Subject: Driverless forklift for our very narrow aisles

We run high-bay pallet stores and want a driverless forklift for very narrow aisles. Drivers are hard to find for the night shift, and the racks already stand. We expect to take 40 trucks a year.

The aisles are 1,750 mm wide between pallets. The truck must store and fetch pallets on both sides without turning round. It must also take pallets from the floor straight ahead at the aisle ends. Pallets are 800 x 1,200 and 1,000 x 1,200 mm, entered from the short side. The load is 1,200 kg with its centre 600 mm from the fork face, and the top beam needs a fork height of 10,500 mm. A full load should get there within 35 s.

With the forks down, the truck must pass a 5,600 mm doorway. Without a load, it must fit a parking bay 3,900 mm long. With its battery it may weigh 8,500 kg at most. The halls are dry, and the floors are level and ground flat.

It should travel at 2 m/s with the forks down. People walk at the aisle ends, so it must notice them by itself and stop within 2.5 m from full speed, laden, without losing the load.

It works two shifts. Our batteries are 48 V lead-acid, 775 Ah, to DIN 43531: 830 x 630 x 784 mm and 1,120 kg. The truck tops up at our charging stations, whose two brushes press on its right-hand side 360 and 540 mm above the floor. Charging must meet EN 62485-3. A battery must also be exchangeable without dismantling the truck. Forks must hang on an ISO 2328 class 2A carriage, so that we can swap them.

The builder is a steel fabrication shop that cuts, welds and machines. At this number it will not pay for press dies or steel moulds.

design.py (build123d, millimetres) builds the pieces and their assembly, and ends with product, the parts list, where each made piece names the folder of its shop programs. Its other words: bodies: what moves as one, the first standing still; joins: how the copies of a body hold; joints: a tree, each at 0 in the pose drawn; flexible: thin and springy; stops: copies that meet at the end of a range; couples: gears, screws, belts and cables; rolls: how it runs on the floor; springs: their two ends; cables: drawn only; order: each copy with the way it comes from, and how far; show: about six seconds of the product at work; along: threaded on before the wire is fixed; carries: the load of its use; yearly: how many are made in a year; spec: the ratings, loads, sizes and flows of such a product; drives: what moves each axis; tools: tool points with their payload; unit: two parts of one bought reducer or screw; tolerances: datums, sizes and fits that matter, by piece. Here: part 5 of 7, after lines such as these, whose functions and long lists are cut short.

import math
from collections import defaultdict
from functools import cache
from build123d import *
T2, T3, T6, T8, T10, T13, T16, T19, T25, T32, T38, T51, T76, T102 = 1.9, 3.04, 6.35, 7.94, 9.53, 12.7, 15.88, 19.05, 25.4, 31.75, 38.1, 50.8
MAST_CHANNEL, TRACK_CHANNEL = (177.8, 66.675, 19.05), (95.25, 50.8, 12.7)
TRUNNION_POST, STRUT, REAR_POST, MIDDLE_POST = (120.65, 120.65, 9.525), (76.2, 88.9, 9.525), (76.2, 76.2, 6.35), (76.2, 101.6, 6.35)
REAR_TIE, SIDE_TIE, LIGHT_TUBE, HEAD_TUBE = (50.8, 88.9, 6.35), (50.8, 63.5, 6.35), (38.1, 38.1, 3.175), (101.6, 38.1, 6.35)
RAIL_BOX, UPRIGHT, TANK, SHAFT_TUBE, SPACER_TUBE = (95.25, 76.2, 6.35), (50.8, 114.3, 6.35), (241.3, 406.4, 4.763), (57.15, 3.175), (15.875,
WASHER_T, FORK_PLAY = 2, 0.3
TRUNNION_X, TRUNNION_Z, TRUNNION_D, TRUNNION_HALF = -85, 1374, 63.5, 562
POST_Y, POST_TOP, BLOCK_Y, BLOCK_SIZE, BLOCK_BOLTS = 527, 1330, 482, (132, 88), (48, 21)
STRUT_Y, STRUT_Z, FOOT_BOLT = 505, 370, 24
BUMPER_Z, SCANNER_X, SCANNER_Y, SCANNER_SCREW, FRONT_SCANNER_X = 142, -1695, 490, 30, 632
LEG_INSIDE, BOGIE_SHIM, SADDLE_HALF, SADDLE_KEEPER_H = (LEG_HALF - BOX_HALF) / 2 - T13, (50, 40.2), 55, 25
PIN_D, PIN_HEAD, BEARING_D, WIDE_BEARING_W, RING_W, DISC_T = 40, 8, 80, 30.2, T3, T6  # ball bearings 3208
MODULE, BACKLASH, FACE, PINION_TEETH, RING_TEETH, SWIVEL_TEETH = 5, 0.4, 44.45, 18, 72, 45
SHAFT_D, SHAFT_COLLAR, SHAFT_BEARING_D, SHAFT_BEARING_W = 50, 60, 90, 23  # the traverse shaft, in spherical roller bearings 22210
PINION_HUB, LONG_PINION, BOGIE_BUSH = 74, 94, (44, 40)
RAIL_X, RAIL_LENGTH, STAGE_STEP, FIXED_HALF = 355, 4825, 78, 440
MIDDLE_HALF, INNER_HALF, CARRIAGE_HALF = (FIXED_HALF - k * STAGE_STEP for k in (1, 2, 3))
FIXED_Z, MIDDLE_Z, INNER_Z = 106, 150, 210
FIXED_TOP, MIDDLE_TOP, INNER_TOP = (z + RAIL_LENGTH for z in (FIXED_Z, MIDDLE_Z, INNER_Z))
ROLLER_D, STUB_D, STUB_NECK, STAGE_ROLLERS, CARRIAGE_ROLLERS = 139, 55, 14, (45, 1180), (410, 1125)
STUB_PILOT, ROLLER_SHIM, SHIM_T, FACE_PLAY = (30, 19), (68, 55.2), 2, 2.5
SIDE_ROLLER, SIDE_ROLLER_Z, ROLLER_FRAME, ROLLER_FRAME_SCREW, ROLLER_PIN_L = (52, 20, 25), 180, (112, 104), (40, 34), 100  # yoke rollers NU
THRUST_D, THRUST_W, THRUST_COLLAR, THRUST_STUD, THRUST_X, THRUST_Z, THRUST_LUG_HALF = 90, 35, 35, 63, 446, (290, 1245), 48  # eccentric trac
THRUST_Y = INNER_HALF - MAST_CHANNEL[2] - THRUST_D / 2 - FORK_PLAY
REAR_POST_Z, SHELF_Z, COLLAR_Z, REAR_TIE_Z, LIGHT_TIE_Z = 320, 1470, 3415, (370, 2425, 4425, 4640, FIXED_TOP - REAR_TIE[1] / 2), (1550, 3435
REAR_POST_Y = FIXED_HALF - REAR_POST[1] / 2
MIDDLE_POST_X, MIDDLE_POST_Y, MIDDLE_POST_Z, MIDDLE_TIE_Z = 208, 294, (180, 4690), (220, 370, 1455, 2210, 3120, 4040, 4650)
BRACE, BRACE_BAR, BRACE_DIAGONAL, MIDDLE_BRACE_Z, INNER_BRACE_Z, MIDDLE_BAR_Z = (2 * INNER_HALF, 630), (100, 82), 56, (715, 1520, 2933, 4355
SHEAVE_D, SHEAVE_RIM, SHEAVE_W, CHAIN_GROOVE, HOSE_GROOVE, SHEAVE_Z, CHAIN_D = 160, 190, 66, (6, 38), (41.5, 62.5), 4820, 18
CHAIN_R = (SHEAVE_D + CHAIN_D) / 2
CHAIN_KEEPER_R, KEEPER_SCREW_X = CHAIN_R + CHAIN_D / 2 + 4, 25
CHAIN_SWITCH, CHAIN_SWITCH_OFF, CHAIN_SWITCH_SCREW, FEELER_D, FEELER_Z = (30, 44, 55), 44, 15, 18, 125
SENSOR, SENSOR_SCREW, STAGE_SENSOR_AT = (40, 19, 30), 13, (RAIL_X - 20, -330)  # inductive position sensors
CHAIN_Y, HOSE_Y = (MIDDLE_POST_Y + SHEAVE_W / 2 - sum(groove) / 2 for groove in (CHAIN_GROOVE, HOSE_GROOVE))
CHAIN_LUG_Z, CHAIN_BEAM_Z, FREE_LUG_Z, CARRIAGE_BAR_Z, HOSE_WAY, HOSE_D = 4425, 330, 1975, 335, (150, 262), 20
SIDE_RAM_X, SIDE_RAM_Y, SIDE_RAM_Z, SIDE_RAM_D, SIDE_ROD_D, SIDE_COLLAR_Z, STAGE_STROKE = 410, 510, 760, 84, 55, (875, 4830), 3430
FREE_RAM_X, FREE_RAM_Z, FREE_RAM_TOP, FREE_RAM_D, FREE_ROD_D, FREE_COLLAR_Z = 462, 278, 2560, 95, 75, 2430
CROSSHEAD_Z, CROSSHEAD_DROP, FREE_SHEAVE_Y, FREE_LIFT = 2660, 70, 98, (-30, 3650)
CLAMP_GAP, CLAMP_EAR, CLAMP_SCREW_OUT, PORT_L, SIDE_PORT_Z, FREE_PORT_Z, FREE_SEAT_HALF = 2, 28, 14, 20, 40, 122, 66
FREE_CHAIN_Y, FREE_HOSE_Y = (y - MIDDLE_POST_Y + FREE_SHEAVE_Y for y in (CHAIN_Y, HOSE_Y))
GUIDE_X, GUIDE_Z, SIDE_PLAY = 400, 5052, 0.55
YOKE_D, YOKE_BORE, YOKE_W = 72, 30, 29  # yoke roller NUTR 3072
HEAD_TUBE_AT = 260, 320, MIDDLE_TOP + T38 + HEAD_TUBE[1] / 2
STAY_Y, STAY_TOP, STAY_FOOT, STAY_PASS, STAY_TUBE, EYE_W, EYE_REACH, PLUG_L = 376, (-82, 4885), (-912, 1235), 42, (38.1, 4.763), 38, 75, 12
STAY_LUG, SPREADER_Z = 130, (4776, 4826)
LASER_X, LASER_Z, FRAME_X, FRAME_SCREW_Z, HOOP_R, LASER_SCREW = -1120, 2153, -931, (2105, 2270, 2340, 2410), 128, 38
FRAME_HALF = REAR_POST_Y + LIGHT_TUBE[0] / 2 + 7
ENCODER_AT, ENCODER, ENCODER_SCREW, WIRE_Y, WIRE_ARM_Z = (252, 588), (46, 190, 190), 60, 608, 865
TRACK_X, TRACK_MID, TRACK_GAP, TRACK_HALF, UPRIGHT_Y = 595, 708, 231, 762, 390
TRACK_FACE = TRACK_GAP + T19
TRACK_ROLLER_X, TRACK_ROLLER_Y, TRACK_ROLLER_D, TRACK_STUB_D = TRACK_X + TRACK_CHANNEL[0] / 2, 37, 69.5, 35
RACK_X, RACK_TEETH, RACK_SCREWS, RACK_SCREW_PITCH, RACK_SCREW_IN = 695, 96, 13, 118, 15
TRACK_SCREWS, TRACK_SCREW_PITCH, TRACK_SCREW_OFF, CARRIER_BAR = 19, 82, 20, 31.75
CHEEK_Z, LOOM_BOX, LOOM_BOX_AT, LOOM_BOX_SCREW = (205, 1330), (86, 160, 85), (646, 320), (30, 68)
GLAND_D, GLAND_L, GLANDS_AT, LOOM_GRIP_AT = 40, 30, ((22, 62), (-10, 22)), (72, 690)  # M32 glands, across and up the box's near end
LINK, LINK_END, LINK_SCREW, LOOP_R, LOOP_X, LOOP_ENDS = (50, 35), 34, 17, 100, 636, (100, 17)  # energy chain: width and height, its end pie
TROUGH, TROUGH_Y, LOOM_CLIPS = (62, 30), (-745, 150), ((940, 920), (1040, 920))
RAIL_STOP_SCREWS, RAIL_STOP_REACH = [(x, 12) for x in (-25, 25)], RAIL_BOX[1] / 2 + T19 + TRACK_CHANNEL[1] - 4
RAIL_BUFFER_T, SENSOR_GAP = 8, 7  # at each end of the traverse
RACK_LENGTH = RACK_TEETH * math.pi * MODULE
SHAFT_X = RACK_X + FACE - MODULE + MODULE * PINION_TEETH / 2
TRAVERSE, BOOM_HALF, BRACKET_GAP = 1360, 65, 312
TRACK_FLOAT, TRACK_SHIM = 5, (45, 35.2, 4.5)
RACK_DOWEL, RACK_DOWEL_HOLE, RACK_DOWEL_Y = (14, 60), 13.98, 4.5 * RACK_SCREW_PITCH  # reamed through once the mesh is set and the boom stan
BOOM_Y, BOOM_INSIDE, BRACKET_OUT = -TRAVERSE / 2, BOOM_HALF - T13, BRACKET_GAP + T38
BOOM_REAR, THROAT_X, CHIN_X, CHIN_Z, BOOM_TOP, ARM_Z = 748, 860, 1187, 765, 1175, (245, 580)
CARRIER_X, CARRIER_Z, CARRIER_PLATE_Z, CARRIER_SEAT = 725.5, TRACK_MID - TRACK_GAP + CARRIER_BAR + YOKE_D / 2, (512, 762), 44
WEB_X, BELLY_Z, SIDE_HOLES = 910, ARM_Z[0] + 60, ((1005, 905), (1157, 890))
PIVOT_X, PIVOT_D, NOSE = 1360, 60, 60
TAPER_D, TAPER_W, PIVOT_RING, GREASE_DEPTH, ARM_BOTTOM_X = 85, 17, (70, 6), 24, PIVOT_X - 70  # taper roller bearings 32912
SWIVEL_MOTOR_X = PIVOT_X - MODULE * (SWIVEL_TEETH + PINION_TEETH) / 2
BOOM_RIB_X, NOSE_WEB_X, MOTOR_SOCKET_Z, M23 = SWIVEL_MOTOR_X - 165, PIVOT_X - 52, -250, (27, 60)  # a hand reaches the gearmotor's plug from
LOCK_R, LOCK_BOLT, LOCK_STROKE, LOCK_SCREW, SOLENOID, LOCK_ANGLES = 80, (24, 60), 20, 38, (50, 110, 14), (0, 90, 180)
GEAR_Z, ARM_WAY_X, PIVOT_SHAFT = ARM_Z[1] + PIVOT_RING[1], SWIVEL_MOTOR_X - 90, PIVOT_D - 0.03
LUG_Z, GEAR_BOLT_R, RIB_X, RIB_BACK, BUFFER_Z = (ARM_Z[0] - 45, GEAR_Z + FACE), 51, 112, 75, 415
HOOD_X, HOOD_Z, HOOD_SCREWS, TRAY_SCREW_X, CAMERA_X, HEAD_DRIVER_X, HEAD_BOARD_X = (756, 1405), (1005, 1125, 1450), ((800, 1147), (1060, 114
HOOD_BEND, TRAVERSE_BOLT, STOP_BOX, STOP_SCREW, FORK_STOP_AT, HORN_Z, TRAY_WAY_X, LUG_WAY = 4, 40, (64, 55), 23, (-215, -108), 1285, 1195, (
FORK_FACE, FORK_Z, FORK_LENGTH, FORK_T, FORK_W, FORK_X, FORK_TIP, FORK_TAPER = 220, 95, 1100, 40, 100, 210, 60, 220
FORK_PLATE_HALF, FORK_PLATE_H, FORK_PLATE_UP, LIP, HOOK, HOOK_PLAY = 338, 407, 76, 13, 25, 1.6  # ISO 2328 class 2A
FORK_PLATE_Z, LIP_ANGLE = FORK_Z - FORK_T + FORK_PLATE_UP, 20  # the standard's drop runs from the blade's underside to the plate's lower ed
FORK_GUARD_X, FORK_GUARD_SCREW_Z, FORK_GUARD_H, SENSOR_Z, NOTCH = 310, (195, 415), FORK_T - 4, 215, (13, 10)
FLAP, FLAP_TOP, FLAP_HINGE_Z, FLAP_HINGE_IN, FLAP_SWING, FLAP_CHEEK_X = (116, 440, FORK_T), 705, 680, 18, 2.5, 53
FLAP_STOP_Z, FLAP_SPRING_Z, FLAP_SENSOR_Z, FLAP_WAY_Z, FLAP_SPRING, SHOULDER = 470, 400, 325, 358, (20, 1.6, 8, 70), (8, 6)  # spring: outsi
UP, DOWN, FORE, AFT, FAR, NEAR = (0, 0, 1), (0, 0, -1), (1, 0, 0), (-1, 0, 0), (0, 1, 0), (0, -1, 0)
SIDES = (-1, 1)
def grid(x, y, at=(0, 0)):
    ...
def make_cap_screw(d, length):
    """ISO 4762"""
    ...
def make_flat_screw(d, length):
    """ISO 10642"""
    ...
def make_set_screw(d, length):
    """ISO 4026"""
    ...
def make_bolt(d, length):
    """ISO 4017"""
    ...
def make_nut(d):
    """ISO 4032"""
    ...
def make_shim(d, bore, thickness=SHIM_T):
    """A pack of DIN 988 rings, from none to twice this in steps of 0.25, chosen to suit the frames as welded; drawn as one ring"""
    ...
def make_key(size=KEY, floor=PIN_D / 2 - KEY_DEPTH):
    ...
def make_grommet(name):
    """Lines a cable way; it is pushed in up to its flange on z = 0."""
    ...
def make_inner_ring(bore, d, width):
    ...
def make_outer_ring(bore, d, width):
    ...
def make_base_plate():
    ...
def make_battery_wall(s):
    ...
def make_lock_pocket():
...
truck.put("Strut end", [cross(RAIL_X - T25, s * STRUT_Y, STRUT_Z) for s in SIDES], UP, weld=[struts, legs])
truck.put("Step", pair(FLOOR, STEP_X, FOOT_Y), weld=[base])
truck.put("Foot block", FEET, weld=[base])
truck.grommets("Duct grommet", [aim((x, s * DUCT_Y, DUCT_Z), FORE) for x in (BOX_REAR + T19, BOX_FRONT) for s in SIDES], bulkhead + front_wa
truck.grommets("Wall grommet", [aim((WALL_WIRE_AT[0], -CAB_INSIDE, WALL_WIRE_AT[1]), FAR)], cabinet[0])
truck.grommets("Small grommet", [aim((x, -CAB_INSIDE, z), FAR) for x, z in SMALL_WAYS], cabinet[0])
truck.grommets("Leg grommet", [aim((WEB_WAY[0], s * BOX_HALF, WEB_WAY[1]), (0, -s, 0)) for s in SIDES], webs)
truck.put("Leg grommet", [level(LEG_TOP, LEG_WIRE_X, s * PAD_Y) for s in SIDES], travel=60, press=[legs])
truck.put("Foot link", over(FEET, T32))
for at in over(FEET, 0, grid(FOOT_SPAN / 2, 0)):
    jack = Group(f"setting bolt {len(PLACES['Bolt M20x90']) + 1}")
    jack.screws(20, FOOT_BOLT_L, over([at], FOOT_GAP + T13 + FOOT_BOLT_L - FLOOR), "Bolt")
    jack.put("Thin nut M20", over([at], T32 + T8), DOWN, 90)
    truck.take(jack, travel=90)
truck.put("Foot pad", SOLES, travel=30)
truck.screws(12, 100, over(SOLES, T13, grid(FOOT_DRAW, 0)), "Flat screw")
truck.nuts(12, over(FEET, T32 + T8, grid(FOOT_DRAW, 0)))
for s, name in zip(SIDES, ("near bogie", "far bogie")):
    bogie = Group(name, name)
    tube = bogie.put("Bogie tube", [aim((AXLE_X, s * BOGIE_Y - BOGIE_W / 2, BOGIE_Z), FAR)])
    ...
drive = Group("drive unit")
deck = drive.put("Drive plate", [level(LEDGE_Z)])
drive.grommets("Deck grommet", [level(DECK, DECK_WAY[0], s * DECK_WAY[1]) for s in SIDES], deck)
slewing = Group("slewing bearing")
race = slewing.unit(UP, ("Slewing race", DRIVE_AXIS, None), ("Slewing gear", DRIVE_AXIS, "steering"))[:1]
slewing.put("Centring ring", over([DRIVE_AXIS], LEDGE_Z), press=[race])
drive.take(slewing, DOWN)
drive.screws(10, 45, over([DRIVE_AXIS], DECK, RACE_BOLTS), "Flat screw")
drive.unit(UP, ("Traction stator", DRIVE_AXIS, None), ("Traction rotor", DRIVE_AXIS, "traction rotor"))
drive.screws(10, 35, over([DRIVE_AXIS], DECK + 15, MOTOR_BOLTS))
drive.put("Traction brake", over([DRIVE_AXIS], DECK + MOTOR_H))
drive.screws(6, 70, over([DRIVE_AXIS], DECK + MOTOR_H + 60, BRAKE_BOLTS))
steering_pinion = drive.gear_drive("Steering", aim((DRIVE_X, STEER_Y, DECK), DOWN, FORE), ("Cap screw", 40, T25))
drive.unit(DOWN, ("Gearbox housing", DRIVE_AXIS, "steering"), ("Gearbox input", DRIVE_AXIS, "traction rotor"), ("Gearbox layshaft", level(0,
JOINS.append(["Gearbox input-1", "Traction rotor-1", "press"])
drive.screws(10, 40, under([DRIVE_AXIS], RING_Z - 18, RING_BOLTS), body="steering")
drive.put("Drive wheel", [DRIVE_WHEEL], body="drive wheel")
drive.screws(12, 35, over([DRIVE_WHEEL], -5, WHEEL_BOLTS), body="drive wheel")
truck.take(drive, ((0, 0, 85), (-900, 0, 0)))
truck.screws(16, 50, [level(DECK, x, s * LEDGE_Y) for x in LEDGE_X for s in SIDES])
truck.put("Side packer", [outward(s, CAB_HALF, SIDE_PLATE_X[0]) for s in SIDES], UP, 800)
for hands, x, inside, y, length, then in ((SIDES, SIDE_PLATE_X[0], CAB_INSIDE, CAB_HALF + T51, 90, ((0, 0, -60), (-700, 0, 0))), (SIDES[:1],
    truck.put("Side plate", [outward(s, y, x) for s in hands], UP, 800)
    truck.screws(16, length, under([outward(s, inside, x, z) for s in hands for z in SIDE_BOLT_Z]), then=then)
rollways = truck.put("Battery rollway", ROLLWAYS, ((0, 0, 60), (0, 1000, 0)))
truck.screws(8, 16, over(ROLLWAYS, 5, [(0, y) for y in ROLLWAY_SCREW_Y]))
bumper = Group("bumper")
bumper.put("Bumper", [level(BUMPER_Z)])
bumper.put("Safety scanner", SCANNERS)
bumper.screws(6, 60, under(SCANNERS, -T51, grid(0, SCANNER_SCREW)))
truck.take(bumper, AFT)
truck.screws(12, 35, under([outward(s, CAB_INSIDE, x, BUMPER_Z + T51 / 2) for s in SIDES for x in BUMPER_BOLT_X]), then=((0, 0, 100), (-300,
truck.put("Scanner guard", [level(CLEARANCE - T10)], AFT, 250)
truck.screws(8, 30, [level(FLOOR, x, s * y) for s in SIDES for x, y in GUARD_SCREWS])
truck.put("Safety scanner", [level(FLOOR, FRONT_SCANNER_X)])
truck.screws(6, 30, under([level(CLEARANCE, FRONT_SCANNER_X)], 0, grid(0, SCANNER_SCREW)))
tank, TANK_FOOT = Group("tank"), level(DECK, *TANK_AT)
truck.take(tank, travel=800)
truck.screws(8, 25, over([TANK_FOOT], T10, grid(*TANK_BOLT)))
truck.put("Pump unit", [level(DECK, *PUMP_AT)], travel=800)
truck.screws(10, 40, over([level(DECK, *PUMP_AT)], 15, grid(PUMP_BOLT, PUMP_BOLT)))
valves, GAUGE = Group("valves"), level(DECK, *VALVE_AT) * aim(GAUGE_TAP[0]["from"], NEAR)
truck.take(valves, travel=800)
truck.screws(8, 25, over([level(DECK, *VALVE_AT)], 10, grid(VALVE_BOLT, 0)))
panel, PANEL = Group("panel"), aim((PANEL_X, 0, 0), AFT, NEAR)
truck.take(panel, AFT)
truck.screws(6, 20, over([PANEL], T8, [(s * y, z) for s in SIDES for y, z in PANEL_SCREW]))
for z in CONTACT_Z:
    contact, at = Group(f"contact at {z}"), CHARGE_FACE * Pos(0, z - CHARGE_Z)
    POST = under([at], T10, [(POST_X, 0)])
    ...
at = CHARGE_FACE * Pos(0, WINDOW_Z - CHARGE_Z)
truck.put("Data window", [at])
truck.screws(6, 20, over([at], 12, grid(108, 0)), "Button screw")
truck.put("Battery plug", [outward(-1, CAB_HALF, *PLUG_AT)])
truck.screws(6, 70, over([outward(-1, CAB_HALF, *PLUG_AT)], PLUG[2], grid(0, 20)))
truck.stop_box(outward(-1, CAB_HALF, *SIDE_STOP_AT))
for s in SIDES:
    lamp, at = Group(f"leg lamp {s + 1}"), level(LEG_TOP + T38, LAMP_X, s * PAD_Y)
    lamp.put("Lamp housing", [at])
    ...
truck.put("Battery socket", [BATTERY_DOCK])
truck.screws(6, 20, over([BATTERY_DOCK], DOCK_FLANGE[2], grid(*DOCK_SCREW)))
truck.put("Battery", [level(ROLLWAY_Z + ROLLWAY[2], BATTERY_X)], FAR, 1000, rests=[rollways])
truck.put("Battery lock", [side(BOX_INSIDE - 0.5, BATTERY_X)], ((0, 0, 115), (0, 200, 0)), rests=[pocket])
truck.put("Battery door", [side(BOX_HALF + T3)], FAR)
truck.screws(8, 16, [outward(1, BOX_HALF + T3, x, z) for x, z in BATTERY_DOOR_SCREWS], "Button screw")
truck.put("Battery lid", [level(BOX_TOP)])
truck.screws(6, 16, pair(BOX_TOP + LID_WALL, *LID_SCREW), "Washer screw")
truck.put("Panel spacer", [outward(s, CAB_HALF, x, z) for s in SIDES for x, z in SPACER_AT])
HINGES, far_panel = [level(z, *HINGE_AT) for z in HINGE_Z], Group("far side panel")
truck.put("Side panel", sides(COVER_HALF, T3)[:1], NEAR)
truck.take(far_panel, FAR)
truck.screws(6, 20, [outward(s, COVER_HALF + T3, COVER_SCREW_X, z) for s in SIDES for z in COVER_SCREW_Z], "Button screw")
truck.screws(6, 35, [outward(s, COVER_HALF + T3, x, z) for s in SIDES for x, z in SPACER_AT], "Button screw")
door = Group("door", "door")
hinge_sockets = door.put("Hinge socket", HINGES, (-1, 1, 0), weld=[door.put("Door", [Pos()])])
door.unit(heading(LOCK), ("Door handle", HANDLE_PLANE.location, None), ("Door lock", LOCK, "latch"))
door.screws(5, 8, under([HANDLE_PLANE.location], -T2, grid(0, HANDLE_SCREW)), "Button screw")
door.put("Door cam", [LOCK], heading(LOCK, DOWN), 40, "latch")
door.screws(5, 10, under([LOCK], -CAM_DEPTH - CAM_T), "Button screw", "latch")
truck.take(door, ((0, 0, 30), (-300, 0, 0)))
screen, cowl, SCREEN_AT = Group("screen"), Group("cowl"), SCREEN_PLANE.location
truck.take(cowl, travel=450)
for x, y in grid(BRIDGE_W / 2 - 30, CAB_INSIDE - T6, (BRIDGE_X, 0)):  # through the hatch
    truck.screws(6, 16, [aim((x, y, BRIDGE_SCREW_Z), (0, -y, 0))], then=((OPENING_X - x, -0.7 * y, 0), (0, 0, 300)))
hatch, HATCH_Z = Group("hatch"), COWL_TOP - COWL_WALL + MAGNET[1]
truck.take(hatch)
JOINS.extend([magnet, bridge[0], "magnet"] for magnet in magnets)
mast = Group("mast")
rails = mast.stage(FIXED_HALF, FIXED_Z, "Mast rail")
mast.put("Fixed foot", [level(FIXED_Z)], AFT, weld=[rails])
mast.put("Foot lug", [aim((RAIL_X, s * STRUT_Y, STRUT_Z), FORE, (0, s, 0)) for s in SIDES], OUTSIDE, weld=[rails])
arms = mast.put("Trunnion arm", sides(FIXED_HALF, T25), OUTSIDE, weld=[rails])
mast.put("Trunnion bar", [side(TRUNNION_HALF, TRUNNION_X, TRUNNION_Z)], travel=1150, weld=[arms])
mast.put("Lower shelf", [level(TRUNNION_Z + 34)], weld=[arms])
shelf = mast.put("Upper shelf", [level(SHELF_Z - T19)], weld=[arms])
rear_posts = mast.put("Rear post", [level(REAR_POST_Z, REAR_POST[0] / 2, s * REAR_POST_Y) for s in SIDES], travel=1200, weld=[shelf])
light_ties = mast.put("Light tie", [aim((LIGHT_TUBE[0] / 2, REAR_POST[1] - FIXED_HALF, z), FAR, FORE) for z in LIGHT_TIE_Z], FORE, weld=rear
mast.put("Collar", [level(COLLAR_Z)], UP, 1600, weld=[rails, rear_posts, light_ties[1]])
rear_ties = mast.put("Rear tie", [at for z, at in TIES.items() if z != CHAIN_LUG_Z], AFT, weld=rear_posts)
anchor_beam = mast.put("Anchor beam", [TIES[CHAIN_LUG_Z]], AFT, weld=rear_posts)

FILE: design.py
side_ties = mast.put("Side tie", [cross(REAR_POST[0], s * (FIXED_HALF - SIDE_TIE[0] / 2), z) for s in SIDES for z in REAR_TIE_Z], OUTSIDE, weld=[rear_posts, rails])
head = mast.put("Fixed head", [level(FIXED_TOP)], weld=[rails, rear_posts])
mast.put("Lifting eye", sides(FIXED_HALF - 30, T16, 52, FIXED_TOP + T25), UP, weld=[head])
lugs = mast.put("Stay lug", STAY_LUGS, AFT, weld=[[rear_posts[0], rear_ties[-1], rear_ties[-1], rear_posts[1]]])
mast.put("Stay spreader", [cross(-STAY_LUG - T6)], AFT, weld=[lugs])
chain_lugs = mast.put("Chain lug", [aim((MIDDLE_POST_X - CHAIN_R, s * CHAIN_Y, CHAIN_LUG_Z - s * T32 / 2), (0, 0, s), FORE) for s in SIDES],
                      [((20, 0, 0), (0, -s * 40, 0), (500, 0, 0)) for s in SIDES], weld=[anchor_beam, rear_posts, side_ties[REAR_TIE_Z.index(CHAIN_LUG_Z)::len(REAR_TIE_Z)]])
RAM_FEET = pair(SIDE_RAM_Z, SIDE_RAM_X, SIDE_RAM_Y)
seats = mast.put("Ram seat", over(RAM_FEET, -T25), OUTSIDE, weld=[rails])
mast.put("Ram gusset", [aim((SIDE_RAM_X + x - s * T13 / 2, s * FIXED_HALF, SIDE_RAM_Z - T25), (s, 0, 0), (0, s, 0)) for s in SIDES for x in (-40, 40)], OUTSIDE, weld=[rails, seats])
RAM_COLLARS = [at * Pos(0, 0, z - SIDE_RAM_Z) for at in RAM_FEET for z in SIDE_COLLAR_Z]
mast.put("Ram collar", RAM_COLLARS, OUTSIDE, weld=[rails])
mast.put("Encoder bracket", [side(-FIXED_HALF)], weld=[rails[0]])
MAIN_ANCHORS = [level(CHAIN_LUG_Z + T32 / 2, MIDDLE_POST_X - CHAIN_R, s * CHAIN_Y) for s in SIDES]
mast.anchors(MAIN_ANCHORS, T32)
for at in over(MAIN_ANCHORS, 0, [(-CHAIN_SWITCH_OFF, 0)]):
    mast.chain_switch(at)
mast.sensor(level(FIXED_Z + T38, *STAGE_SENSOR_AT, 90))
mast.grommets("Hose grip", [level(CHAIN_LUG_Z + T32 / 2, MIDDLE_POST_X - CHAIN_R, s * HOSE_Y) for s in SIDES], chain_lugs)
mast.put("Wire encoder", [level(ENCODER_AT[1], ENCODER_AT[0], -FIXED_HALF - T10)], NEAR)
mast.screws(6, 20, under([side(-FIXED_HALF, *ENCODER_AT)], 0, grid(0, ENCODER_SCREW - 10)))
barrels = [mast.unit((0, s, 0), *((name, level(SIDE_RAM_Z, SIDE_RAM_X, s * SIDE_RAM_Y), body) for name, body in (("Side ram barrel", None), ("Side ram plunger", "middle stage"))))[0] for s in SIDES]
mast.screws(12, 45, under(RAM_FEET, -T25))
mast.caps("Ram cap", SIDE_RAM_D, RAM_COLLARS, barrels)

# ---- middle stage
middle = Group("middle stage", "middle stage")
rails = middle.stage(MIDDLE_HALF, MIDDLE_Z)
ties = middle.put("Middle tie", [aim((0, 0, z - s * T76 / 2), (0, 0, s), FORE) for s in SIDES for z in MIDDLE_TIE_Z], AFT, weld=[rails])
posts = middle.put("Middle post", pair(MIDDLE_POST_Z[0], MIDDLE_POST_X, MIDDLE_POST_Y), AFT, weld=[ties])
middle.put("Middle foot", [aim((MIDDLE_POST_X, MIDDLE_POST[1] / 2 - MIDDLE_POST_Y, MIDDLE_POST_Z[0] + MIDDLE_POST[1] / 2 + 8), FAR, FORE)], AFT, weld=posts)
for name, heights in (("Cross brace", MIDDLE_BRACE_Z), ("Middle bar", MIDDLE_BAR_Z)):
    middle.put(name, [cross(MIDDLE_POST_X - MIDDLE_POST[0] / 2 - T10, 0, z) for z in heights], AFT, weld=posts)
lids = middle.put("Post lid", pair(MIDDLE_POST_Z[1], MIDDLE_POST_X, MIDDLE_POST_Y), weld=[posts])
cheeks = middle.put("Sheave cheek", [at for s in SIDES for at in sides(SHEAVE_W / 2 + RING_W + FORK_PLAY, T13, MIDDLE_POST_X, SHEAVE_Z, s * MIDDLE_POST_Y)], UP, weld=[lids])
keepers = middle.put("Chain keeper", [cross(MIDDLE_POST_X - T25 / 2, s * MIDDLE_POST_Y, (MIDDLE_TOP + SHEAVE_Z + CHAIN_KEEPER_R) / 2) for s in SIDES], UP, weld=[cheeks])
head = middle.put("Middle head", [level(MIDDLE_TOP)], weld=[rails, cheeks, keepers])
tube = middle.put("Head tube", [aim((HEAD_TUBE_AT[0], -HEAD_TUBE_AT[1], HEAD_TUBE_AT[2]), FAR, FORE)], UP, weld=[head])
GUIDE_Y, GUIDE_HALF = INNER_HALF + YOKE_D / 2 + SIDE_PLAY, YOKE_W / 2 + FORK_PLAY + T13
middle.put("Guide cheek", [aim((GUIDE_X + x - s * T13 / 2, s * GUIDE_Y, MIDDLE_TOP + T38), (s, 0, 0), (0, s, 0)) for s in SIDES for x in (T13 / 2 - GUIDE_HALF, GUIDE_HALF - T13 / 2)], UP, weld=[head])
middle.rollers(rails, MIDDLE_HALF, [MIDDLE_Z + z for z in STAGE_ROLLERS])
middle.side_rollers(MIDDLE_HALF, MIDDLE_Z + SIDE_ROLLER_Z)  # the rollers in the fixed rails guide its top
middle.put("Head tube plug", [outward(s, HEAD_TUBE_AT[1], *HEAD_TUBE_AT[::2]) for s in SIDES], travel=30, press=[tube])
GUIDES = [cross(GUIDE_X, s * GUIDE_Y, GUIDE_Z) for s in SIDES]
middle.put("Yoke roller", over(GUIDES, -YOKE_W / 2), UP)
middle.put("Guide pin", under(GUIDES, GUIDE_HALF), FORE, 80)
for at in under(GUIDES, -GUIDE_HALF):
    middle.end_disc(at)
for s, hand in zip(SIDES, ("near", "far")):
    at = aim((MIDDLE_POST_X, s * (MIDDLE_POST_Y + SHEAVE_W / 2), SHEAVE_Z), (0, -s, 0))
    middle.wheel(f"{hand} main sheave", "Sheave", at, SHEAVE_W, "Sheave spacer", AFT)
    middle.in_fork(at, SHEAVE_W, "Sheave pin", AFT)

# ---- inner stage and free lift ram
inner = Group("inner stage", "inner stage")
rails = inner.stage(INNER_HALF, INNER_Z)
foot = inner.put("Inner foot", [cross(RAIL_X - T38)], AFT, weld=[rails])
beam = inner.put("Chain beam", [level(CHAIN_BEAM_Z)], AFT, weld=[foot])
braces = inner.put("Inner brace", [cross(RAIL_X - T16, 0, z) for z in INNER_BRACE_Z], AFT, weld=rails)
inner.put("Inner head", [level(INNER_TOP)], weld=[rails])
FREE_RAM, FREE_COLLAR = level(FREE_RAM_Z, FREE_RAM_X), level(FREE_COLLAR_Z, FREE_RAM_X, 0, -90)
seat = inner.put("Free seat", over([FREE_RAM], -T51), FORE, weld=[foot])
inner.put("Free gusset", sides(FREE_SEAT_HALF - T13 - 4, T13), FORE, weld=[foot, seat])
inner.put("Free collar", [FREE_COLLAR], FORE, weld=[braces[2]])
free_lugs = inner.put("Free lug", [aim((FREE_RAM_X - CHAIN_R, s * FREE_CHAIN_Y, FREE_LUG_Z - s * T25 / 2), (0, 0, s), FORE) for s in SIDES], FORE, weld=[braces[1]])
inner.rollers(rails, INNER_HALF, [INNER_Z + z for z in STAGE_ROLLERS])
inner.side_rollers(INNER_HALF, INNER_Z + SIDE_ROLLER_Z)  # the middle head's yoke rollers guide its top
inner.anchors([level(CHAIN_BEAM_Z + T38, MIDDLE_POST_X + CHAIN_R, s * CHAIN_Y) for s in SIDES], T38)
inner.anchors([level(FREE_LUG_Z + T25 / 2, FREE_RAM_X - CHAIN_R, s * FREE_CHAIN_Y) for s in SIDES], T25)
inner.grommets("Hose grip", [level(CHAIN_BEAM_Z + T38, MIDDLE_POST_X + CHAIN_R, s * HOSE_Y) for s in SIDES], beam)
inner.grommets("Hose grip", [level(FREE_LUG_Z + T25 / 2, FREE_RAM_X - CHAIN_R, FREE_HOSE_Y)], free_lugs[1])
inner.grommets("Foot grommet", [aim((RAIL_X - T38, s * HOSE_WAY[0], HOSE_WAY[1]), AFT, FAR) for s in SIDES], foot)
barrel = inner.unit(FORE, ("Free ram barrel", FREE_RAM, None), ("Free ram plunger", FREE_RAM, "crosshead"), travel=300)[:1]
inner.screws(12, 70, under([FREE_RAM], -T51))
inner.caps("Free cap", FREE_RAM_D, [FREE_COLLAR], barrel)
crosshead = Group("crosshead", "crosshead")
crosshead.put("Crosshead", [side(T76 / 2, FREE_RAM_X, CROSSHEAD_Z)])
crosshead.put("Crosshead spacer", [outward(s, T76 / 2, FREE_RAM_X, CROSSHEAD_Z) for s in SIDES])
for s, hand in zip(SIDES, ("near", "far")):
    at = aim((FREE_RAM_X, s * (FREE_SHEAVE_Y + SHEAVE_W / 2), CROSSHEAD_Z), (0, -s, 0))
    crosshead.wheel(f"{hand} free sheave", "Sheave", at, SHEAVE_W, "Sheave spacer", (0, s, 0))
crosshead.put("Crosshead pin", [at], FAR, 280)
crosshead.end_disc(outward(-1, FREE_SHEAVE_Y + SHEAVE_W / 2, FREE_RAM_X, CROSSHEAD_Z))
CROSSHEAD_TOP = level(CROSSHEAD_Z + CHAIN_KEEPER_R, FREE_RAM_X)
crosshead.put("Crosshead keeper", [CROSSHEAD_TOP])
crosshead.screws(8, 20, over([CROSSHEAD_TOP], T10, grid(KEEPER_SCREW_X, 0)))
inner.take(crosshead, ((0, 0, 40), (300, 0, 0)))

# ---- lift carriage
carriage = Group("carriage", "carriage")
cheeks = carriage.put("Carriage cheek", sides(CHEEK_INSIDE, T32))
ties = {k: carriage.put(name, [cross(TRACK_X - T19)], FORE, weld=[cheeks]) for k, name in zip(SIDES, ("Carriage foot", "Carriage head"))}
carriage.put("Carriage bar", [level(CARRIAGE_BAR_Z)], AFT, weld=[cheeks, ties[-1]])
loom_lug = carriage.put("Loom lug", [level(LOOM_GRIP_AT[1])], NEAR, weld=[cheeks[1]])
THRUSTS = [aim((THRUST_X, s * THRUST_Y, z), AFT, (0, s, 0)) for s in SIDES for z in THRUST_Z]
carriage.put("Thrust lug", over(THRUSTS, -T32), OUTSIDE, weld=[cheeks])
uprights = carriage.put("Upright", [level(TRACK_MID - TRACK_FACE - 35, TRACK_X - UPRIGHT[0] / 2, s * UPRIGHT_Y) for s in SIDES], OUTSIDE)
carriage.put("Wire arm", [level(WIRE_ARM_Z)], NEAR, weld=[uprights[0]])
RAIL_ENDS, SHELVES, RACKS = {}, {}, {}
for k in SIDES:
    box_z, face = TRACK_MID + k * (TRACK_GAP - RAIL_BOX[1] / 2), TRACK_MID + k * TRACK_FACE
    RAIL_ENDS.update({(s, k): aim((TRACK_ROLLER_X, s * TRACK_HALF, box_z), (0, s, 0), (-k * s, 0, 0)) for s in SIDES})
    box = carriage.put("Rail box", [aim((TRACK_ROLLER_X, T13 - TRACK_HALF, box_z), FAR, FORE)], FORE, weld=[uprights, cheeks, ties[k]])
    SHELVES[k] = shelf = carriage.put("Rail plate" if k > 0 else "Lower rail plate", [level(face - T19 * (k > 0))], FORE, weld=[box, cheeks, uprights])
    carriage.put("Rail cap", over([RAIL_ENDS[s, k] for s in SIDES], -T13), OUTSIDE, weld=[box, shelf])
    if k < 0:
        carriage.put("Chain trough", [level(LOWER_BOX_TOP)], FORE, weld=[box])
carriage.rollers(cheeks, CARRIAGE_HALF, CARRIAGE_ROLLERS)
carriage.put("Thrust nut", under(THRUSTS, -T32), OUTSIDE)
carriage.put("Thrust roller", THRUSTS)
carriage.put("Carrier bar", [aim((RACK_X + RACK_SCREW_IN, 0, TRACK_MID - TRACK_GAP + CARRIER_BAR / 2), FAR, FORE)], FORE)
for k, way in zip(SIDES, (DOWN, UP)):
    face = TRACK_MID + k * TRACK_FACE
    carriage.put("Track", [aim((TRACK_ROLLER_X, k * TRACK_HALF, face), (0, -k, 0), FORE)], FORE)
    carriage.screws(12, 30, [aim((TRACK_ROLLER_X + x, y, face + k * TRACK_CHANNEL[2]), way) for x, y in TRACK_SCREW_AT], "Flat screw")
    RACKS[k] = carriage.put("Rack", [aim((RACK_X + FACE / 2, -RACK_LENGTH / 2, face + k * FACE / 2), FAR, FORE)], way)
    carriage.screws(10, 60 if k > 0 else 80, [aim((RACK_X + RACK_SCREW_IN, y, face + k * FACE), way) for y in RACK_SCREW_Y])
carriage.grommets("Hose grip", [level(LOOM_GRIP_AT[1] + T25, FREE_ANCHOR_X, LOOM_GRIP_AT[0])], loom_lug)
JUNCTION = level(LOWER_BOX_TOP, *LOOM_BOX_AT)
carriage.put("Loom box", [JUNCTION], FORE)
carriage.put("Cap screw M5x12", over([JUNCTION], 6, grid(*LOOM_BOX_SCREW)), travel=LOOM_BOX[2] + 20)
carriage.chain_end(level(LOOP_Z[0], LOOP_X, LOOP_ENDS[0]))
carriage.put("Wire eye", [aim((ENCODER_AT[0], -WIRE_Y, WIRE_ARM_Z), DOWN)], travel=20)
carriage.put("Upright plug", [level(TRACK_MID + TRACK_FACE + 35, TRACK_X - UPRIGHT[0] / 2, s * UPRIGHT_Y) for s in SIDES], travel=30, press=[uprights])
carriage.anchors([level(CARRIAGE_BAR_Z + T25, FREE_ANCHOR_X, s * FREE_CHAIN_Y) for s in SIDES], T25)
for s in SIDES:
    carriage.chain_switch(level(CARRIAGE_BAR_Z + T25, FREE_ANCHOR_X, s * FREE_SWITCH_Y, 90 * s), ((0, 0, 120), (-200, 0, 0)))

# ---- the mast is nested, stayed and set on the chassis
inner.take(carriage, DOWN, 1200)
middle.take(inner, DOWN, 4950)
mast.take(middle, UP, 4950)
mast.guide_rollers(middle)
mast.screws(16, 70, over(RAM_FEET, MIDDLE_TOP + T38 - SIDE_RAM_Z), body="middle stage")
for s in SIDES:
    stay, (low, high) = Group(f"stay {s + 1}"), stay_ends(s)
    along = (high - low).normalized()
    eyes = [aim(at, way, (Vector(0, hand, 0) - way * math.sin(STAY_SKEW)).cross(way)) for at, way, hand in ((low, along, -s), (high, -along, s))]
    tube = stay.put("Stay tube", over(eyes[:1], EYE_REACH + PLUG_L))
    ends = list(zip(("foot", "top"), eyes, (("Stay plug", "Rod end", "Thin nut M20"), ("Left stay plug", "Left rod end", "Left thin nut"))))
    for _, at, (plug, _, _) in ends:
        stay.put(plug, over([at], EYE_REACH), heading(at, DOWN), weld=[tube])
    for end, at, (_, rod_end, nut) in ends:
        eye = Group(f"{end} of stay {s + 1}")
        eye.put(rod_end, [at])
        eye.put(nut, over([at], EYE_REACH - 10), travel=60)
        stay.take(eye, heading(at, DOWN), 150)
    mast.take(stay, ((0, 0, -200), (0, s * 1200, 0)))
    mast.screws(20, 100, [outward(-s, STAY_Y + EYE_W / 2 + T16, high.X, high.Z)], "Bolt")
    nuts = under([outward(-s, STAY_Y - EYE_W / 2 - T16, high.X, high.Z)])
    mast.nuts(20, nuts)
    mast.lock_nuts(nuts)
mast.put("Trunnion block", sides(BLOCK_Y, T76, TRUNNION_X, TRUNNION_Z), OUTSIDE)
truck.take(mast, UP, 1400)
truck.screws(16, 110, over([level(POST_TOP, TRUNNION_X, s * (BLOCK_Y + T76 / 2)) for s in SIDES], BLOCK_SIZE[1], grid(*BLOCK_BOLTS)), "Bolt")
truck.screws(16, 50, over([cross(RAIL_X, s * STRUT_Y, STRUT_Z) for s in SIDES], T25, grid(0, FOOT_BOLT)))
for s in SIDES:
    low = stay_ends(s)[0]
    nuts = [outward(s, STAY_Y + EYE_W / 2 + T16, low.X, low.Z)]
    truck.put("Thin nut M20", over(nuts, 18), UP, 80)
    truck.put("Nut M20", nuts, UP, 80)
    truck.screws(20, 100, under([outward(s, STAY_Y - EYE_W / 2 - T16, low.X, low.Z)]), "Bolt")

# ---- laser frame
frame, FRAME_FEET, LASER = Group("laser frame"), [cross(-T10, s * REAR_POST_Y) for s in SIDES], level(LASER_Z - LIGHT_TUBE[1] / 2, LASER_X)
bar = frame.put("Frame bar", [side(FRAME_HALF, FRAME_X, LASER_Z)])
arms = frame.put("Frame arm", [cross(FRAME_X + LIGHT_TUBE[0] / 2, s * REAR_POST_Y, LASER_Z) for s in SIDES], weld=[bar])
frame.put("Frame foot", FRAME_FEET, weld=[arms])
floor = frame.put("Laser floor", over([LASER], -T6), DOWN, weld=[bar])
frame.put("Laser hoop", [LASER], weld=[floor])
frame.put("Frame plug", [outward(s, FRAME_HALF, FRAME_X, LASER_Z) for s in SIDES], travel=30, press=[bar])
frame.put("Laser base", [LASER])
frame.screws(8, 20, over([LASER], T13, BASE_SCREWS))
frame.put("Navigation laser", over([LASER], T13))
frame.screws(6, 30, under([LASER], -T6, grid(LASER_SCREW, LASER_SCREW)))
truck.take(frame, AFT)
truck.screws(6, 16, under(FRAME_FEET, 0, FRAME_SCREWS))

# ---- boom
boom = Group("boom", "boom")
BRACKETS = [aim((0, BOOM_Y, TRACK_MID + k * BRACKET_GAP), (0, 0, k), FORE) for k in SIDES]
near, far = sides(BOOM_INSIDE, T13, middle=BOOM_Y)
flank = boom.put("Boom side", [far])
ARM_PLATES = [level(ARM_Z[1] - T38, 0, BOOM_Y), aim((0, BOOM_Y, ARM_Z[0] + T38), DOWN, FORE)]
webs = [boom.put(name, [at], NEAR, weld=[flank])[0] for name, at in (
    ("Lower bracket", BRACKETS[0]), ("Upper bracket", BRACKETS[1]), ("Arm top", ARM_PLATES[0]), ("Arm bottom", ARM_PLATES[1]), ("Boom web", cross(WEB_X, BOOM_Y)),
    ("Boom throat", aim((THROAT_X, BOOM_Y, BELLY_Z + T13), AFT, UP)), ("Boom chin", level(CHIN_Z, THROAT_X - T13, BOOM_Y)), ("Boom belly", level(BELLY_Z, THROAT_X - T13, BOOM_Y)),
    *(("Boom nose", aim((x, BOOM_Y, ARM_Z[0] + T38), AFT, UP)) for x in (PIVOT_X + NOSE, NOSE_WEB_X + T13)), ("Boom rib", cross(BOOM_RIB_X, BOOM_Y)), ("Carrier plate", cross(CARRIER_X, BOOM_Y)))]
JOINS.extend([webs[a], webs[b], "weld"] for a, b in ((0, 5), (2, 5), (5, 6), (5, 7), (4, 6), (1, 4), (2, 8), (3, 8), (2, 9), (3, 9), (2, 10), (7, 10)))
flank += boom.put("Boom side", [near], weld=[webs])
boom.put("Pinion guard", [level(0, 0, BOOM_Y)], travel=60, weld=[flank])
boom.put("Chain driver", [level(LOOP_Z[1] - T10, 0, BOOM_Y)], AFT, weld=[webs[-1]])
CARRIER = aim((CARRIER_X - 0.5, BOOM_Y, CARRIER_Z), AFT)
boom.put("Yoke roller", [CARRIER], press=[boom.put("Carrier stub", [CARRIER], weld=[webs[-1]])])
boom.put("Circlip", over([CARRIER], YOKE_W), travel=20)
boom.grommets("Arm grommet", [level(ARM_Z[1], ARM_WAY_X, BOOM_Y)], webs[2])

boom.put("Grease nipple", [at * cross(PIVOT_X + NOSE, 0, T38 - GREASE_DEPTH) for at in ARM_PLATES], travel=20)
TRACK_SEATS = under(BRACKETS, 0, grid(0, TRACK_ROLLER_Y, (TRACK_ROLLER_X, 0)))
boom.put("Track shim", TRACK_SEATS[:2], travel=20)
boom.put("Track roller", over(TRACK_SEATS[:2], TRACK_SHIM[2]) + TRACK_SEATS[2:], travel=45, press=[webs[:2]])
for at, arm in zip(over(ARM_PLATES, T38 - TAPER_W, [(PIVOT_X, 0)]), webs[2:4]):
    JOINS.append([boom.unit(heading(at), ("Taper cup", at, None), ("Taper cone", at, "forks"), travel=40)[0], arm, "press"])
lock, SWIVEL_LOCK = Group("swivel lock", "boom"), level(ARM_Z[1] - T38, PIVOT_X - LOCK_R, BOOM_Y)
lock_parts = lock.unit(UP, ("Lock solenoid", SWIVEL_LOCK, None), ("Lock plunger", SWIVEL_LOCK, "swivel lock"))
lock_bolt = lock.put("Lock bolt", [SWIVEL_LOCK], body="swivel lock")
boom.take(lock, ((0, 0, -LOCK_BOLT[1] - 3), (-45, 0, 0), (0, 0, -350)))
boom.screws(8, 50, over(ARM_PLATES[:1], T38, LOCK_SCREWS_AT), "Flat screw")
SWIVEL_SENSOR = aim((ARM_BOTTOM_X, BOOM_Y, ARM_Z[0] + SENSOR[1] / 2), AFT, FAR)
boom.sensor(SWIVEL_SENSOR)
swivel_pinion = boom.gear_drive("Swivel", level(ARM_Z[1] - T38, SWIVEL_MOTOR_X, BOOM_Y), ("Flat screw", 50, T38))
MOTOR_PLUG_Z = ARM_Z[1] - T38 + MOTOR_SOCKET_Z
boom.put("Motor plug", [level(MOTOR_PLUG_Z, ARM_WAY_X, BOOM_Y)], ((0, 0, 350), (0, -150, 0)))
truck.take(boom, NEAR)

# ---- rail stops, traverse shaft and its drive
truck.body = "carriage"
for (s, k), at in RAIL_ENDS.items():
    stop = Group(f"rail stop {s + 1}{k + 1}", "carriage")
    stop.put("Rail buffer", [at * Pos(0, RAIL_BOX[1] / 2 + T19 + 30, -RAIL_BUFFER_T)], heading(at, DOWN), glue=[stop.put("Rail stop", [at])])
    if k < 0:
        stop.sensor(at * aim((0, RAIL_STOP_REACH, T19 / 2), FAR, FORE))
    truck.take(stop, (0, s, 0))
    truck.screws(12, 35, over([at], T19, RAIL_STOP_SCREWS), "Flat screw")
truck.body = "traverse shaft"
RACK_PITCH = math.pi * MODULE
MESH = ((BOOM_Y + RACK_LENGTH / 2) % RACK_PITCH - RACK_PITCH / 2) / (MODULE * PINION_TEETH / 2)
SHAFT = aim((SHAFT_X, BOOM_Y, TRACK_MID + BRACKET_OUT), DOWN, (math.cos(MESH), math.sin(MESH), 0))
# Both pinions come in between the rails; the upper one is pushed aside for the tube.
traverse_pinions = [truck.put("Traverse pinion", [at], ((16.5, 0, 0), (0, 0, CHIN_Z - foot), (-400, 0, 0)))[0] for at, foot in (
    (under([SHAFT], BRACKET_OUT + PINION_REACH)[0], TRACK_MID - PINION_REACH), (over([SHAFT], BRACKET_OUT - PINION_REACH)[0], TRACK_MID + PINION_REACH - LONG_PINION))]
truck.put("Shaft tube", over([SHAFT], BRACKET_OUT - PINION_REACH + LONG_PINION), UP, 750)
truck.steps[-1]["aside"] = {traverse_pinions[1]: [79.5, 0, 0]}
shaft = Group("traverse shaft", "traverse shaft")
shaft.put("Traverse shaft", [SHAFT])
shaft.unit(DOWN, ("Bearing outer ring", SHAFT, "boom"), ("Bearing inner ring", SHAFT, None), travel=720)
shaft.put("Shaft spacer", over([SHAFT], SHAFT_BEARING_W), travel=700)
KEY_SIDES = [SHAFT, SHAFT * Rot(0, 0, 180)]
shaft.put("Key", over([SHAFT], SHAFT_KEYS[0]), heading(SHAFT, FORE), 20)
shaft.put("Long key", over(KEY_SIDES, SHAFT_KEYS[1]), [heading(at, FORE) for at in KEY_SIDES], 20)
truck.take(shaft, UP, 850)
truck.put("Long key", over(KEY_SIDES, SHAFT_KEYS[2]), travel=200)
truck.put("Shaft spacer", over([SHAFT], BRACKET_OUT + PINION_REACH))
truck.bearing(SHAFT * Pos(0, 0, 2 * BRACKET_OUT - SHAFT_BEARING_W), "boom", None)
truck.end_disc(SHAFT * Pos(0, 0, 2 * BRACKET_OUT), "Shaft disc")
for k in SIDES:
    truck.put("Rack dowel", [aim((RACK_X + RACK_SCREW_IN, s * RACK_DOWEL_Y, TRACK_MID + k * PINION_REACH), (0, 0, k)) for s in SIDES], travel=70, body="carriage", press=[RACKS[k], SHELVES[k]])
truck.body = "boom"
TRAVERSE_MOTOR = level(TRACK_MID + BRACKET_OUT, SHAFT_X, BOOM_Y)
truck.unit(UP, ("Traverse gearmotor", TRAVERSE_MOTOR, None), ("Traverse gearmotor output", TRAVERSE_MOTOR * Rot(0, 0, math.degrees(MESH)), "traverse shaft"))
truck.screws(8, 120, over([TRAVERSE_MOTOR], 100, grid(TRAVERSE_BOLT, TRAVERSE_BOLT)))
truck.stop_box(level(TRACK_MID + BRACKET_OUT, TRACK_ROLLER_X, BOOM_Y))
truck.chain_end(level(LOOP_Z[1], LOOP_X, BOOM_Y + LOOP_ENDS[1]))
CLIPS = [aim((x, BOOM_Y + BOOM_HALF, z), FAR, AFT) for x, z in LOOM_CLIPS]
truck.put("Loom clip", CLIPS, travel=30)
truck.screws(6, 12, over(CLIPS, 3), "Button screw")

# ---- fork carriage
forks, PIVOT = Group("fork carriage", "forks"), level(0, PIVOT_X, BOOM_Y)
face = forks.put("Fork plate", [PIVOT * side(-PLATE_BACK)])
bars = forks.put("Fork bar", [PIVOT * side(-BAR_BACK, 0, z) for z in (FORK_PLATE_Z + 20, FORK_PLATE_Z + FORK_PLATE_H - 118)], FAR, weld=[face])
lug = forks.put("Lower lug", over([PIVOT], LUG_Z[0]), FAR, weld=[bars[0]])
ribs = forks.put("Fork rib", [PIVOT * cross(s * RIB_X - T19 / 2) for s in SIDES], FAR, weld=[*bars, lug])
lug += forks.put("Upper lug", over([PIVOT], LUG_Z[1]), weld=[ribs])
FORK_PLATE = PIVOT * side(-PLATE_BACK - T16)
forks.put("Flap cheek", [FORK_PLATE * cross(x) for x in (-FLAP_CHEEK_X, FLAP_CHEEK_X - T10)], NEAR, weld=[face])
forks.grommets("Head grommet", [PIVOT * Pos(*LUG_WAY, LUG_Z[1] + T38)], lug[1])
forks.put("Swivel buffer", [PIVOT * aim((s * RIB_X, -RIB_BACK, BUFFER_Z), FAR) for s in SIDES], travel=30)
forks.put("Swivel gear", over([PIVOT], GEAR_Z), FAR)
forks.screws(12, 60, over([PIVOT], LUG_Z[1] + T38, GEAR_BOLTS))
forks.stop_box(PIVOT * Pos(*FORK_STOP_AT, LUG_Z[1] + T38))
forks.sensor(FORK_PLATE * Pos(0, FLAP_SENSOR_Z))
SPRING_SEAT, FLAP_HINGE = FORK_PLATE * Pos(0, FLAP_SPRING_Z), FORK_PLATE * Pos(0, FLAP_HINGE_Z, FORK_T - FLAP_HINGE_IN)
forks.screws(10, 12, [SPRING_SEAT])  # this screw's head and a nut in the flap seat the spring's ends
forks.put("Flap spring", [SPRING_SEAT])
flap, at = Group("load flap", "flap"), FLAP_HINGE * Rot(-FLAP_SWING, 0, 0)
flap.put("Load flap", [at])
flap.screws(8, 12, over([at], FLAP_HINGE_IN, [(0, FLAP_SPRING_Z - FLAP_HINGE_Z)]), "Button screw")
flap.nuts(8, under([at], FLAP_HINGE_IN - T3, [(0, FLAP_SPRING_Z - FLAP_HINGE_Z)]))
forks.take(flap, NEAR)
flap_screws = forks.put("Shoulder screw", [FLAP_HINGE * aim((s * FLAP_CHEEK_X, z - FLAP_HINGE_Z, 0), (s, 0, 0)) for z in (FLAP_HINGE_Z, FLAP_STOP_Z) for s in SIDES], travel=30)
forks.put("Pallet sensor", [FORK_PLATE * Pos(0, SENSOR_Z)])
forks.screws(6, 20, over([FORK_PLATE], 8, grid(22, 0, (0, SENSOR_Z))))
truck.take(forks, FORE, 500)
truck.steps[-1]["aside"] = {copy: [0, 0, -LOCK_STROKE] for copy in lock_bolt + lock_parts[1:]}
truck.body = "forks"
truck.put("Pivot ring", over([PIVOT], ARM_Z[1]) + over([PIVOT], ARM_Z[0] - PIVOT_RING[1]), FAR)
truck.put("Pivot pin", under([PIVOT], LUG_Z[1] + T38), UP, 480)
truck.put("Pivot sleeve", under([PIVOT], ARM_Z[0] - PIVOT_RING[1]), travel=60)
truck.put("Pivot shim", under([PIVOT], LUG_Z[0]), travel=20)
truck.end_disc(under([PIVOT], LUG_Z[0] - SHIM_T)[0], "Pivot disc")
truck.screws(12, 35, [PIVOT * aim((0, PIVOT_SHAFT / 2 + 35, LUG_Z[1] + T38 / 2), FAR)], "Set screw")
FORKS = [PIVOT * aim((s * FORK_X + FORK_W / 2, -FORK_FACE, FORK_Z), AFT, NEAR) for s in SIDES]
truck.put("Fork", FORKS, [AFT, FORE], 220)
truck.put("Fork latch", [at * aim((LATCH_X, HOOK_TOP, FORK_W / 2), FAR) for at in FORKS], travel=50)
GUARDS = [FORK_PLATE * Pos(s * FORK_GUARD_X, sum(FORK_GUARD_SCREW_Z) / 2) * Rot(0, 0, 90 - 90 * s) for s in SIDES]
truck.put("Fork guard", GUARDS)
truck.screws(8, 20, over(GUARDS, T6, grid(0, (FORK_GUARD_SCREW_Z[1] - FORK_GUARD_SCREW_Z[0]) / 2)))

# ---- head electrics and cover
truck.body = "boom"
tray, TRAY = Group("head tray", "boom"), level(BOOM_TOP, 0, BOOM_Y)
tray.grommets("Tray grommet", [TRAY * level(T6, TRAY_WAY_X, 0, 90)], tray.put("Head tray", [TRAY]))
for x in HEAD_DRIVER_X:
    tray.electronics("Head driver", TRAY * level(T6, x, 0, 90), "Steering driver")
tray.io_board(TRAY * Pos(HEAD_BOARD_X, 0, T6))
tray.put("Pallet camera", under([TRAY], 0, [(CAMERA_X, 0)]))
tray.screws(6, 16, over([TRAY], T6, grid(0, SCANNER_SCREW, (CAMERA_X, 0))))
truck.take(tray)
truck.screws(5, 16, over([TRAY], T6, [(x, s * (BOOM_HALF - T13 / 2)) for x in TRAY_SCREW_X for s in SIDES]))
cover = Group("boom cover", "boom")
strip = cover.put("Boom cover", [level(0, 0, BOOM_Y)])
cover.put("Cover cheek", sides(BOOM_HALF, T2, middle=BOOM_Y), OUTSIDE, weld=[strip])
cover.put("Cable horn", [level(HORN_Z, HOOD_X[0], BOOM_Y)], AFT, weld=[strip])
truck.take(cover, travel=450)
truck.screws(6, 12, [aim((x, BOOM_Y + s * (BOOM_HALF + T2), z), (0, s, 0)) for s in SIDES for x, z in HOOD_SCREWS], "Button screw")

if __name__ == "__main__":
    assembly = Compound(children=[
        *[at * make_base_plate() for at in PLACES["Base plate"]],  # Base plate
        *[at * make_ballast() for at in PLACES["Ballast"]],  # Ballast
        *[at * make_battery_wall(-1) for at in PLACES["Battery wall near"]],  # Battery wall near
        *[at * make_battery_wall(1) for at in PLACES["Battery wall far"]],  # Battery wall far
        *[at * make_battery_bearer() for at in PLACES["Battery bearer"]],  # Battery bearer
        *[at * make_bulkhead() for at in PLACES["Bulkhead"]],  # Bulkhead
        *[at * make_front_wall() for at in PLACES["Front wall"]],  # Front wall
        *[at * make_cabinet_wall() for at in PLACES["Cabinet wall"]],  # Cabinet wall
        *[at * make_battery_guide() for at in PLACES["Battery guide"]],  # Battery guide
        *[at * make_battery_stop() for at in PLACES["Battery stop"]],  # Battery stop
        *[at * make_lock_pocket() for at in PLACES["Lock pocket"]],  # Lock pocket
        *[at * make_lid_tab() for at in PLACES["Lid tab"]],  # Lid tab
        *[at * make_anchor_plate() for at in PLACES["Anchor plate"]],  # Anchor plate
        *[at * make_stay_foot() for at in PLACES["Stay foot"]],  # Stay foot
        *[at * make_drive_ledge() for at in PLACES["Drive ledge"]],  # Drive ledge
        *[at * make_panel_tab() for at in PLACES["Panel tab"]],  # Panel tab
        *[at * make_cover_rail() for at in PLACES["Cover rail"]],  # Cover rail
        *[at * make_door_keeper() for at in PLACES["Door keeper"]],  # Door keeper
        *[at * make_charging_box() for at in PLACES["Charging box"]],  # Charging box
        *[at * make_leg_rib() for at in PLACES["Leg rib"]],  # Leg rib
        *[at * make_leg_web() for at in PLACES["Leg web"]],  # Leg web
        *[at * make_leg_side() for at in PLACES["Leg side"]],  # Leg side
        *[at * make_bogie_boss() for at in PLACES["Bogie boss"]],  # Bogie boss
        *[at * make_leg_top(-1) for at in PLACES["Leg top near"]],  # Leg top near
        *[at * make_leg_top(1) for at in PLACES["Leg top far"]],  # Leg top far
        *[at * make_leg_pad() for at in PLACES["Leg pad"]],  # Leg pad
        *[at * make_trunnion_post() for at in PLACES["Trunnion post"]],  # Trunnion post
        *[at * make_post_cap() for at in PLACES["Post cap"]],  # Post cap
        *[at * make_strut() for at in PLACES["Strut"]],  # Strut
        *[at * make_strut_end() for at in PLACES["Strut end"]],  # Strut end
        *[at * make_step() for at in PLACES["Step"]],  # Step
        *[at * make_foot_block() for at in PLACES["Foot block"]],  # Foot block
        *[at * make_grommet("Duct grommet") for at in PLACES["Duct grommet"]],  # Duct grommet
        *[at * make_grommet("Wall grommet") for at in PLACES["Wall grommet"]],  # Wall grommet
        *[at * make_grommet("Small grommet") for at in PLACES["Small grommet"]],  # Small grommet
        *[at * make_grommet("Leg grommet") for at in PLACES["Leg grommet"]],  # Leg grommet
        *[at * make_foot_link() for at in PLACES["Foot link"]],  # Foot link
        *[at * make_foot_pad() for at in PLACES["Foot pad"]],  # Foot pad
        *[at * make_flat_screw(12, 100) for at in PLACES["Flat screw M12x100"]],  # Flat screw M12x100
        *[at * make_nut(12) for at in PLACES["Nut M12"]],  # Nut M12
        *[at * make_bolt(20, 90) for at in PLACES["Bolt M20x90"]],  # Bolt M20x90
        *[at * make_bogie_tube() for at in PLACES["Bogie tube"]],  # Bogie tube
        *[at * make_bogie_cheek() for at in PLACES["Bogie cheek"]],  # Bogie cheek
        *[at * make_bogie_bush() for at in PLACES["Bogie bush"]],  # Bogie bush
        *[at * make_wheel_hub() for at in PLACES["Wheel hub"]],  # Wheel hub
        *[at * make_outer_ring(PIN_D, BEARING_D, WIDE_BEARING_W) for at in PLACES["Wide bearing outer ring"]],  # Wide bearing outer ring
        *[at * make_inner_ring(PIN_D, BEARING_D, WIDE_BEARING_W) for at in PLACES["Wide bearing inner ring"]],  # Wide bearing inner ring
        *[at * make_wheel_spacer() for at in PLACES["Wheel spacer"]],  # Wheel spacer
        *[at * make_wheel_brake_rotor() for at in PLACES["Wheel brake rotor"]],  # Wheel brake rotor
        *[at * make_wheel_brake_stator() for at in PLACES["Wheel brake stator"]],  # Wheel brake stator
        *[at * make_set_screw(6, 12) for at in PLACES["Set screw M6x12"]],  # Set screw M6x12
        *[at * make_load_tyre() for at in PLACES["Load tyre"]],  # Load tyre
        *[at * make_side_ring() for at in PLACES["Side ring"]],  # Side ring
        *[at * make_wheel_axle() for at in PLACES["Wheel axle"]],  # Wheel axle
        *[at * make_end_disc() for at in PLACES["End disc"]],  # End disc
        *[at * make_bolt(12, 30) for at in PLACES["Bolt M12x30"]],  # Bolt M12x30
        *[at * make_cap_screw(8, 25) for at in PLACES["Cap screw M8x25"]],  # Cap screw M8x25
        *[at * make_bogie_pin() for at in PLACES["Bogie pin"]],  # Bogie pin
        *[at * make_shim(*BOGIE_SHIM) for at in PLACES["Bogie shim"]],  # Bogie shim
        *[at * make_bogie_keeper() for at in PLACES["Bogie keeper"]],  # Bogie keeper
        *[at * make_leg_nose() for at in PLACES["Leg nose"]],  # Leg nose
        *[at * make_cap_screw(6, 30) for at in PLACES["Cap screw M6x30"]],  # Cap screw M6x30
        *[at * make_drive_plate() for at in PLACES["Drive plate"]],  # Drive plate
        *[at * make_grommet("Deck grommet") for at in PLACES["Deck grommet"]],  # Deck grommet
        *[at * make_slewing_race() for at in PLACES["Slewing race"]],  # Slewing race
        *[at * make_slewing_gear() for at in PLACES["Slewing gear"]],  # Slewing gear
        *[at * make_centring_ring() for at in PLACES["Centring ring"]],  # Centring ring
        *[at * make_flat_screw(10, 45) for at in PLACES["Flat screw M10x45"]],  # Flat screw M10x45
        *[at * make_traction_stator() for at in PLACES["Traction stator"]],  # Traction stator
        *[at * make_traction_rotor() for at in PLACES["Traction rotor"]],  # Traction rotor
        *[at * make_cap_screw(10, 35) for at in PLACES["Cap screw M10x35"]],  # Cap screw M10x35
        *[at * make_traction_brake() for at in PLACES["Traction brake"]],  # Traction brake
        *[at * make_cap_screw(6, 70) for at in PLACES["Cap screw M6x70"]],  # Cap screw M6x70
        *[at * make_gearmotor_case() for at in PLACES["Steering gearmotor"]],  # Steering gearmotor
        *[at * make_gearmotor_output() for at in PLACES["Steering gearmotor output"]],  # Steering gearmotor output
        *[at * make_cap_screw(8, 40) for at in PLACES["Cap screw M8x40"]],  # Cap screw M8x40
        *[at * make_key() for at in PLACES["Key"]],  # Key
        *[at * make_pinion() for at in PLACES["Pinion"]],  # Pinion
        *[at * make_cap_screw(12, 30) for at in PLACES["Cap screw M12x30"]],  # Cap screw M12x30
        *[at * make_gearbox_housing() for at in PLACES["Gearbox housing"]],  # Gearbox housing
        *[at * make_gearbox_input() for at in PLACES["Gearbox input"]],  # Gearbox input
        *[at * make_gearbox_layshaft() for at in PLACES["Gearbox layshaft"]],  # Gearbox layshaft
        *[at * make_gearbox_output() for at in PLACES["Gearbox output"]],  # Gearbox output
        *[at * make_cap_screw(10, 40) for at in PLACES["Cap screw M10x40"]],  # Cap screw M10x40
        *[at * make_drive_wheel() for at in PLACES["Drive wheel"]],  # Drive wheel
        *[at * make_cap_screw(12, 35) for at in PLACES["Cap screw M12x35"]],  # Cap screw M12x35
        *[at * make_cap_screw(16, 50) for at in PLACES["Cap screw M16x50"]],  # Cap screw M16x50
        *[at * make_side_packer() for at in PLACES["Side packer"]],  # Side packer
        *[at * make_side_plate() for at in PLACES["Side plate"]],  # Side plate
        *[at * make_cap_screw(16, 90) for at in PLACES["Cap screw M16x90"]],  # Cap screw M16x90
        *[at * make_cap_screw(16, 40) for at in PLACES["Cap screw M16x40"]],  # Cap screw M16x40
        *[at * make_battery_rollway() for at in PLACES["Battery rollway"]],  # Battery rollway
        *[at * make_cap_screw(8, 16) for at in PLACES["Cap screw M8x16"]],  # Cap screw M8x16
        *[at * make_bumper() for at in PLACES["Bumper"]],  # Bumper
        *[at * make_scanner() for at in PLACES["Safety scanner"]],  # Safety scanner
        *[at * make_cap_screw(6, 60) for at in PLACES["Cap screw M6x60"]],  # Cap screw M6x60
        *[at * make_scanner_guard() for at in PLACES["Scanner guard"]],  # Scanner guard
        *[at * make_cap_screw(8, 30) for at in PLACES["Cap screw M8x30"]],  # Cap screw M8x30
        *[at * make_tank_shell() for at in PLACES["Tank shell"]],  # Tank shell
        *[at * make_tank_baffle() for at in PLACES["Tank baffle"]],  # Tank baffle
        *[at * make_tank_floor() for at in PLACES["Tank floor"]],  # Tank floor
        *[at * make_suction_spigot() for at in PLACES["Suction spigot"]],  # Suction spigot
        *[at * make_tank_lid() for at in PLACES["Tank lid"]],  # Tank lid
        *[at * make_down_pipe() for at in PLACES["Down pipe"]],  # Down pipe
        *[at * make_filler_neck() for at in PLACES["Filler neck"]],  # Filler neck
        *[at * make_filler_cap() for at in PLACES["Filler cap"]],  # Filler cap
        *[at * make_drain_plug() for at in PLACES["Drain plug"]],  # Drain plug
        *[at * make_return_filter() for at in PLACES["Return filter"]],  # Return filter
        *[at * make_cap_screw(8, 20) for at in PLACES["Cap screw M8x20"]],  # Cap screw M8x20
        *[at * make_pump_unit() for at in PLACES["Pump unit"]],  # Pump unit
        *[at * make_valve_block() for at in PLACES["Valve block"]],  # Valve block
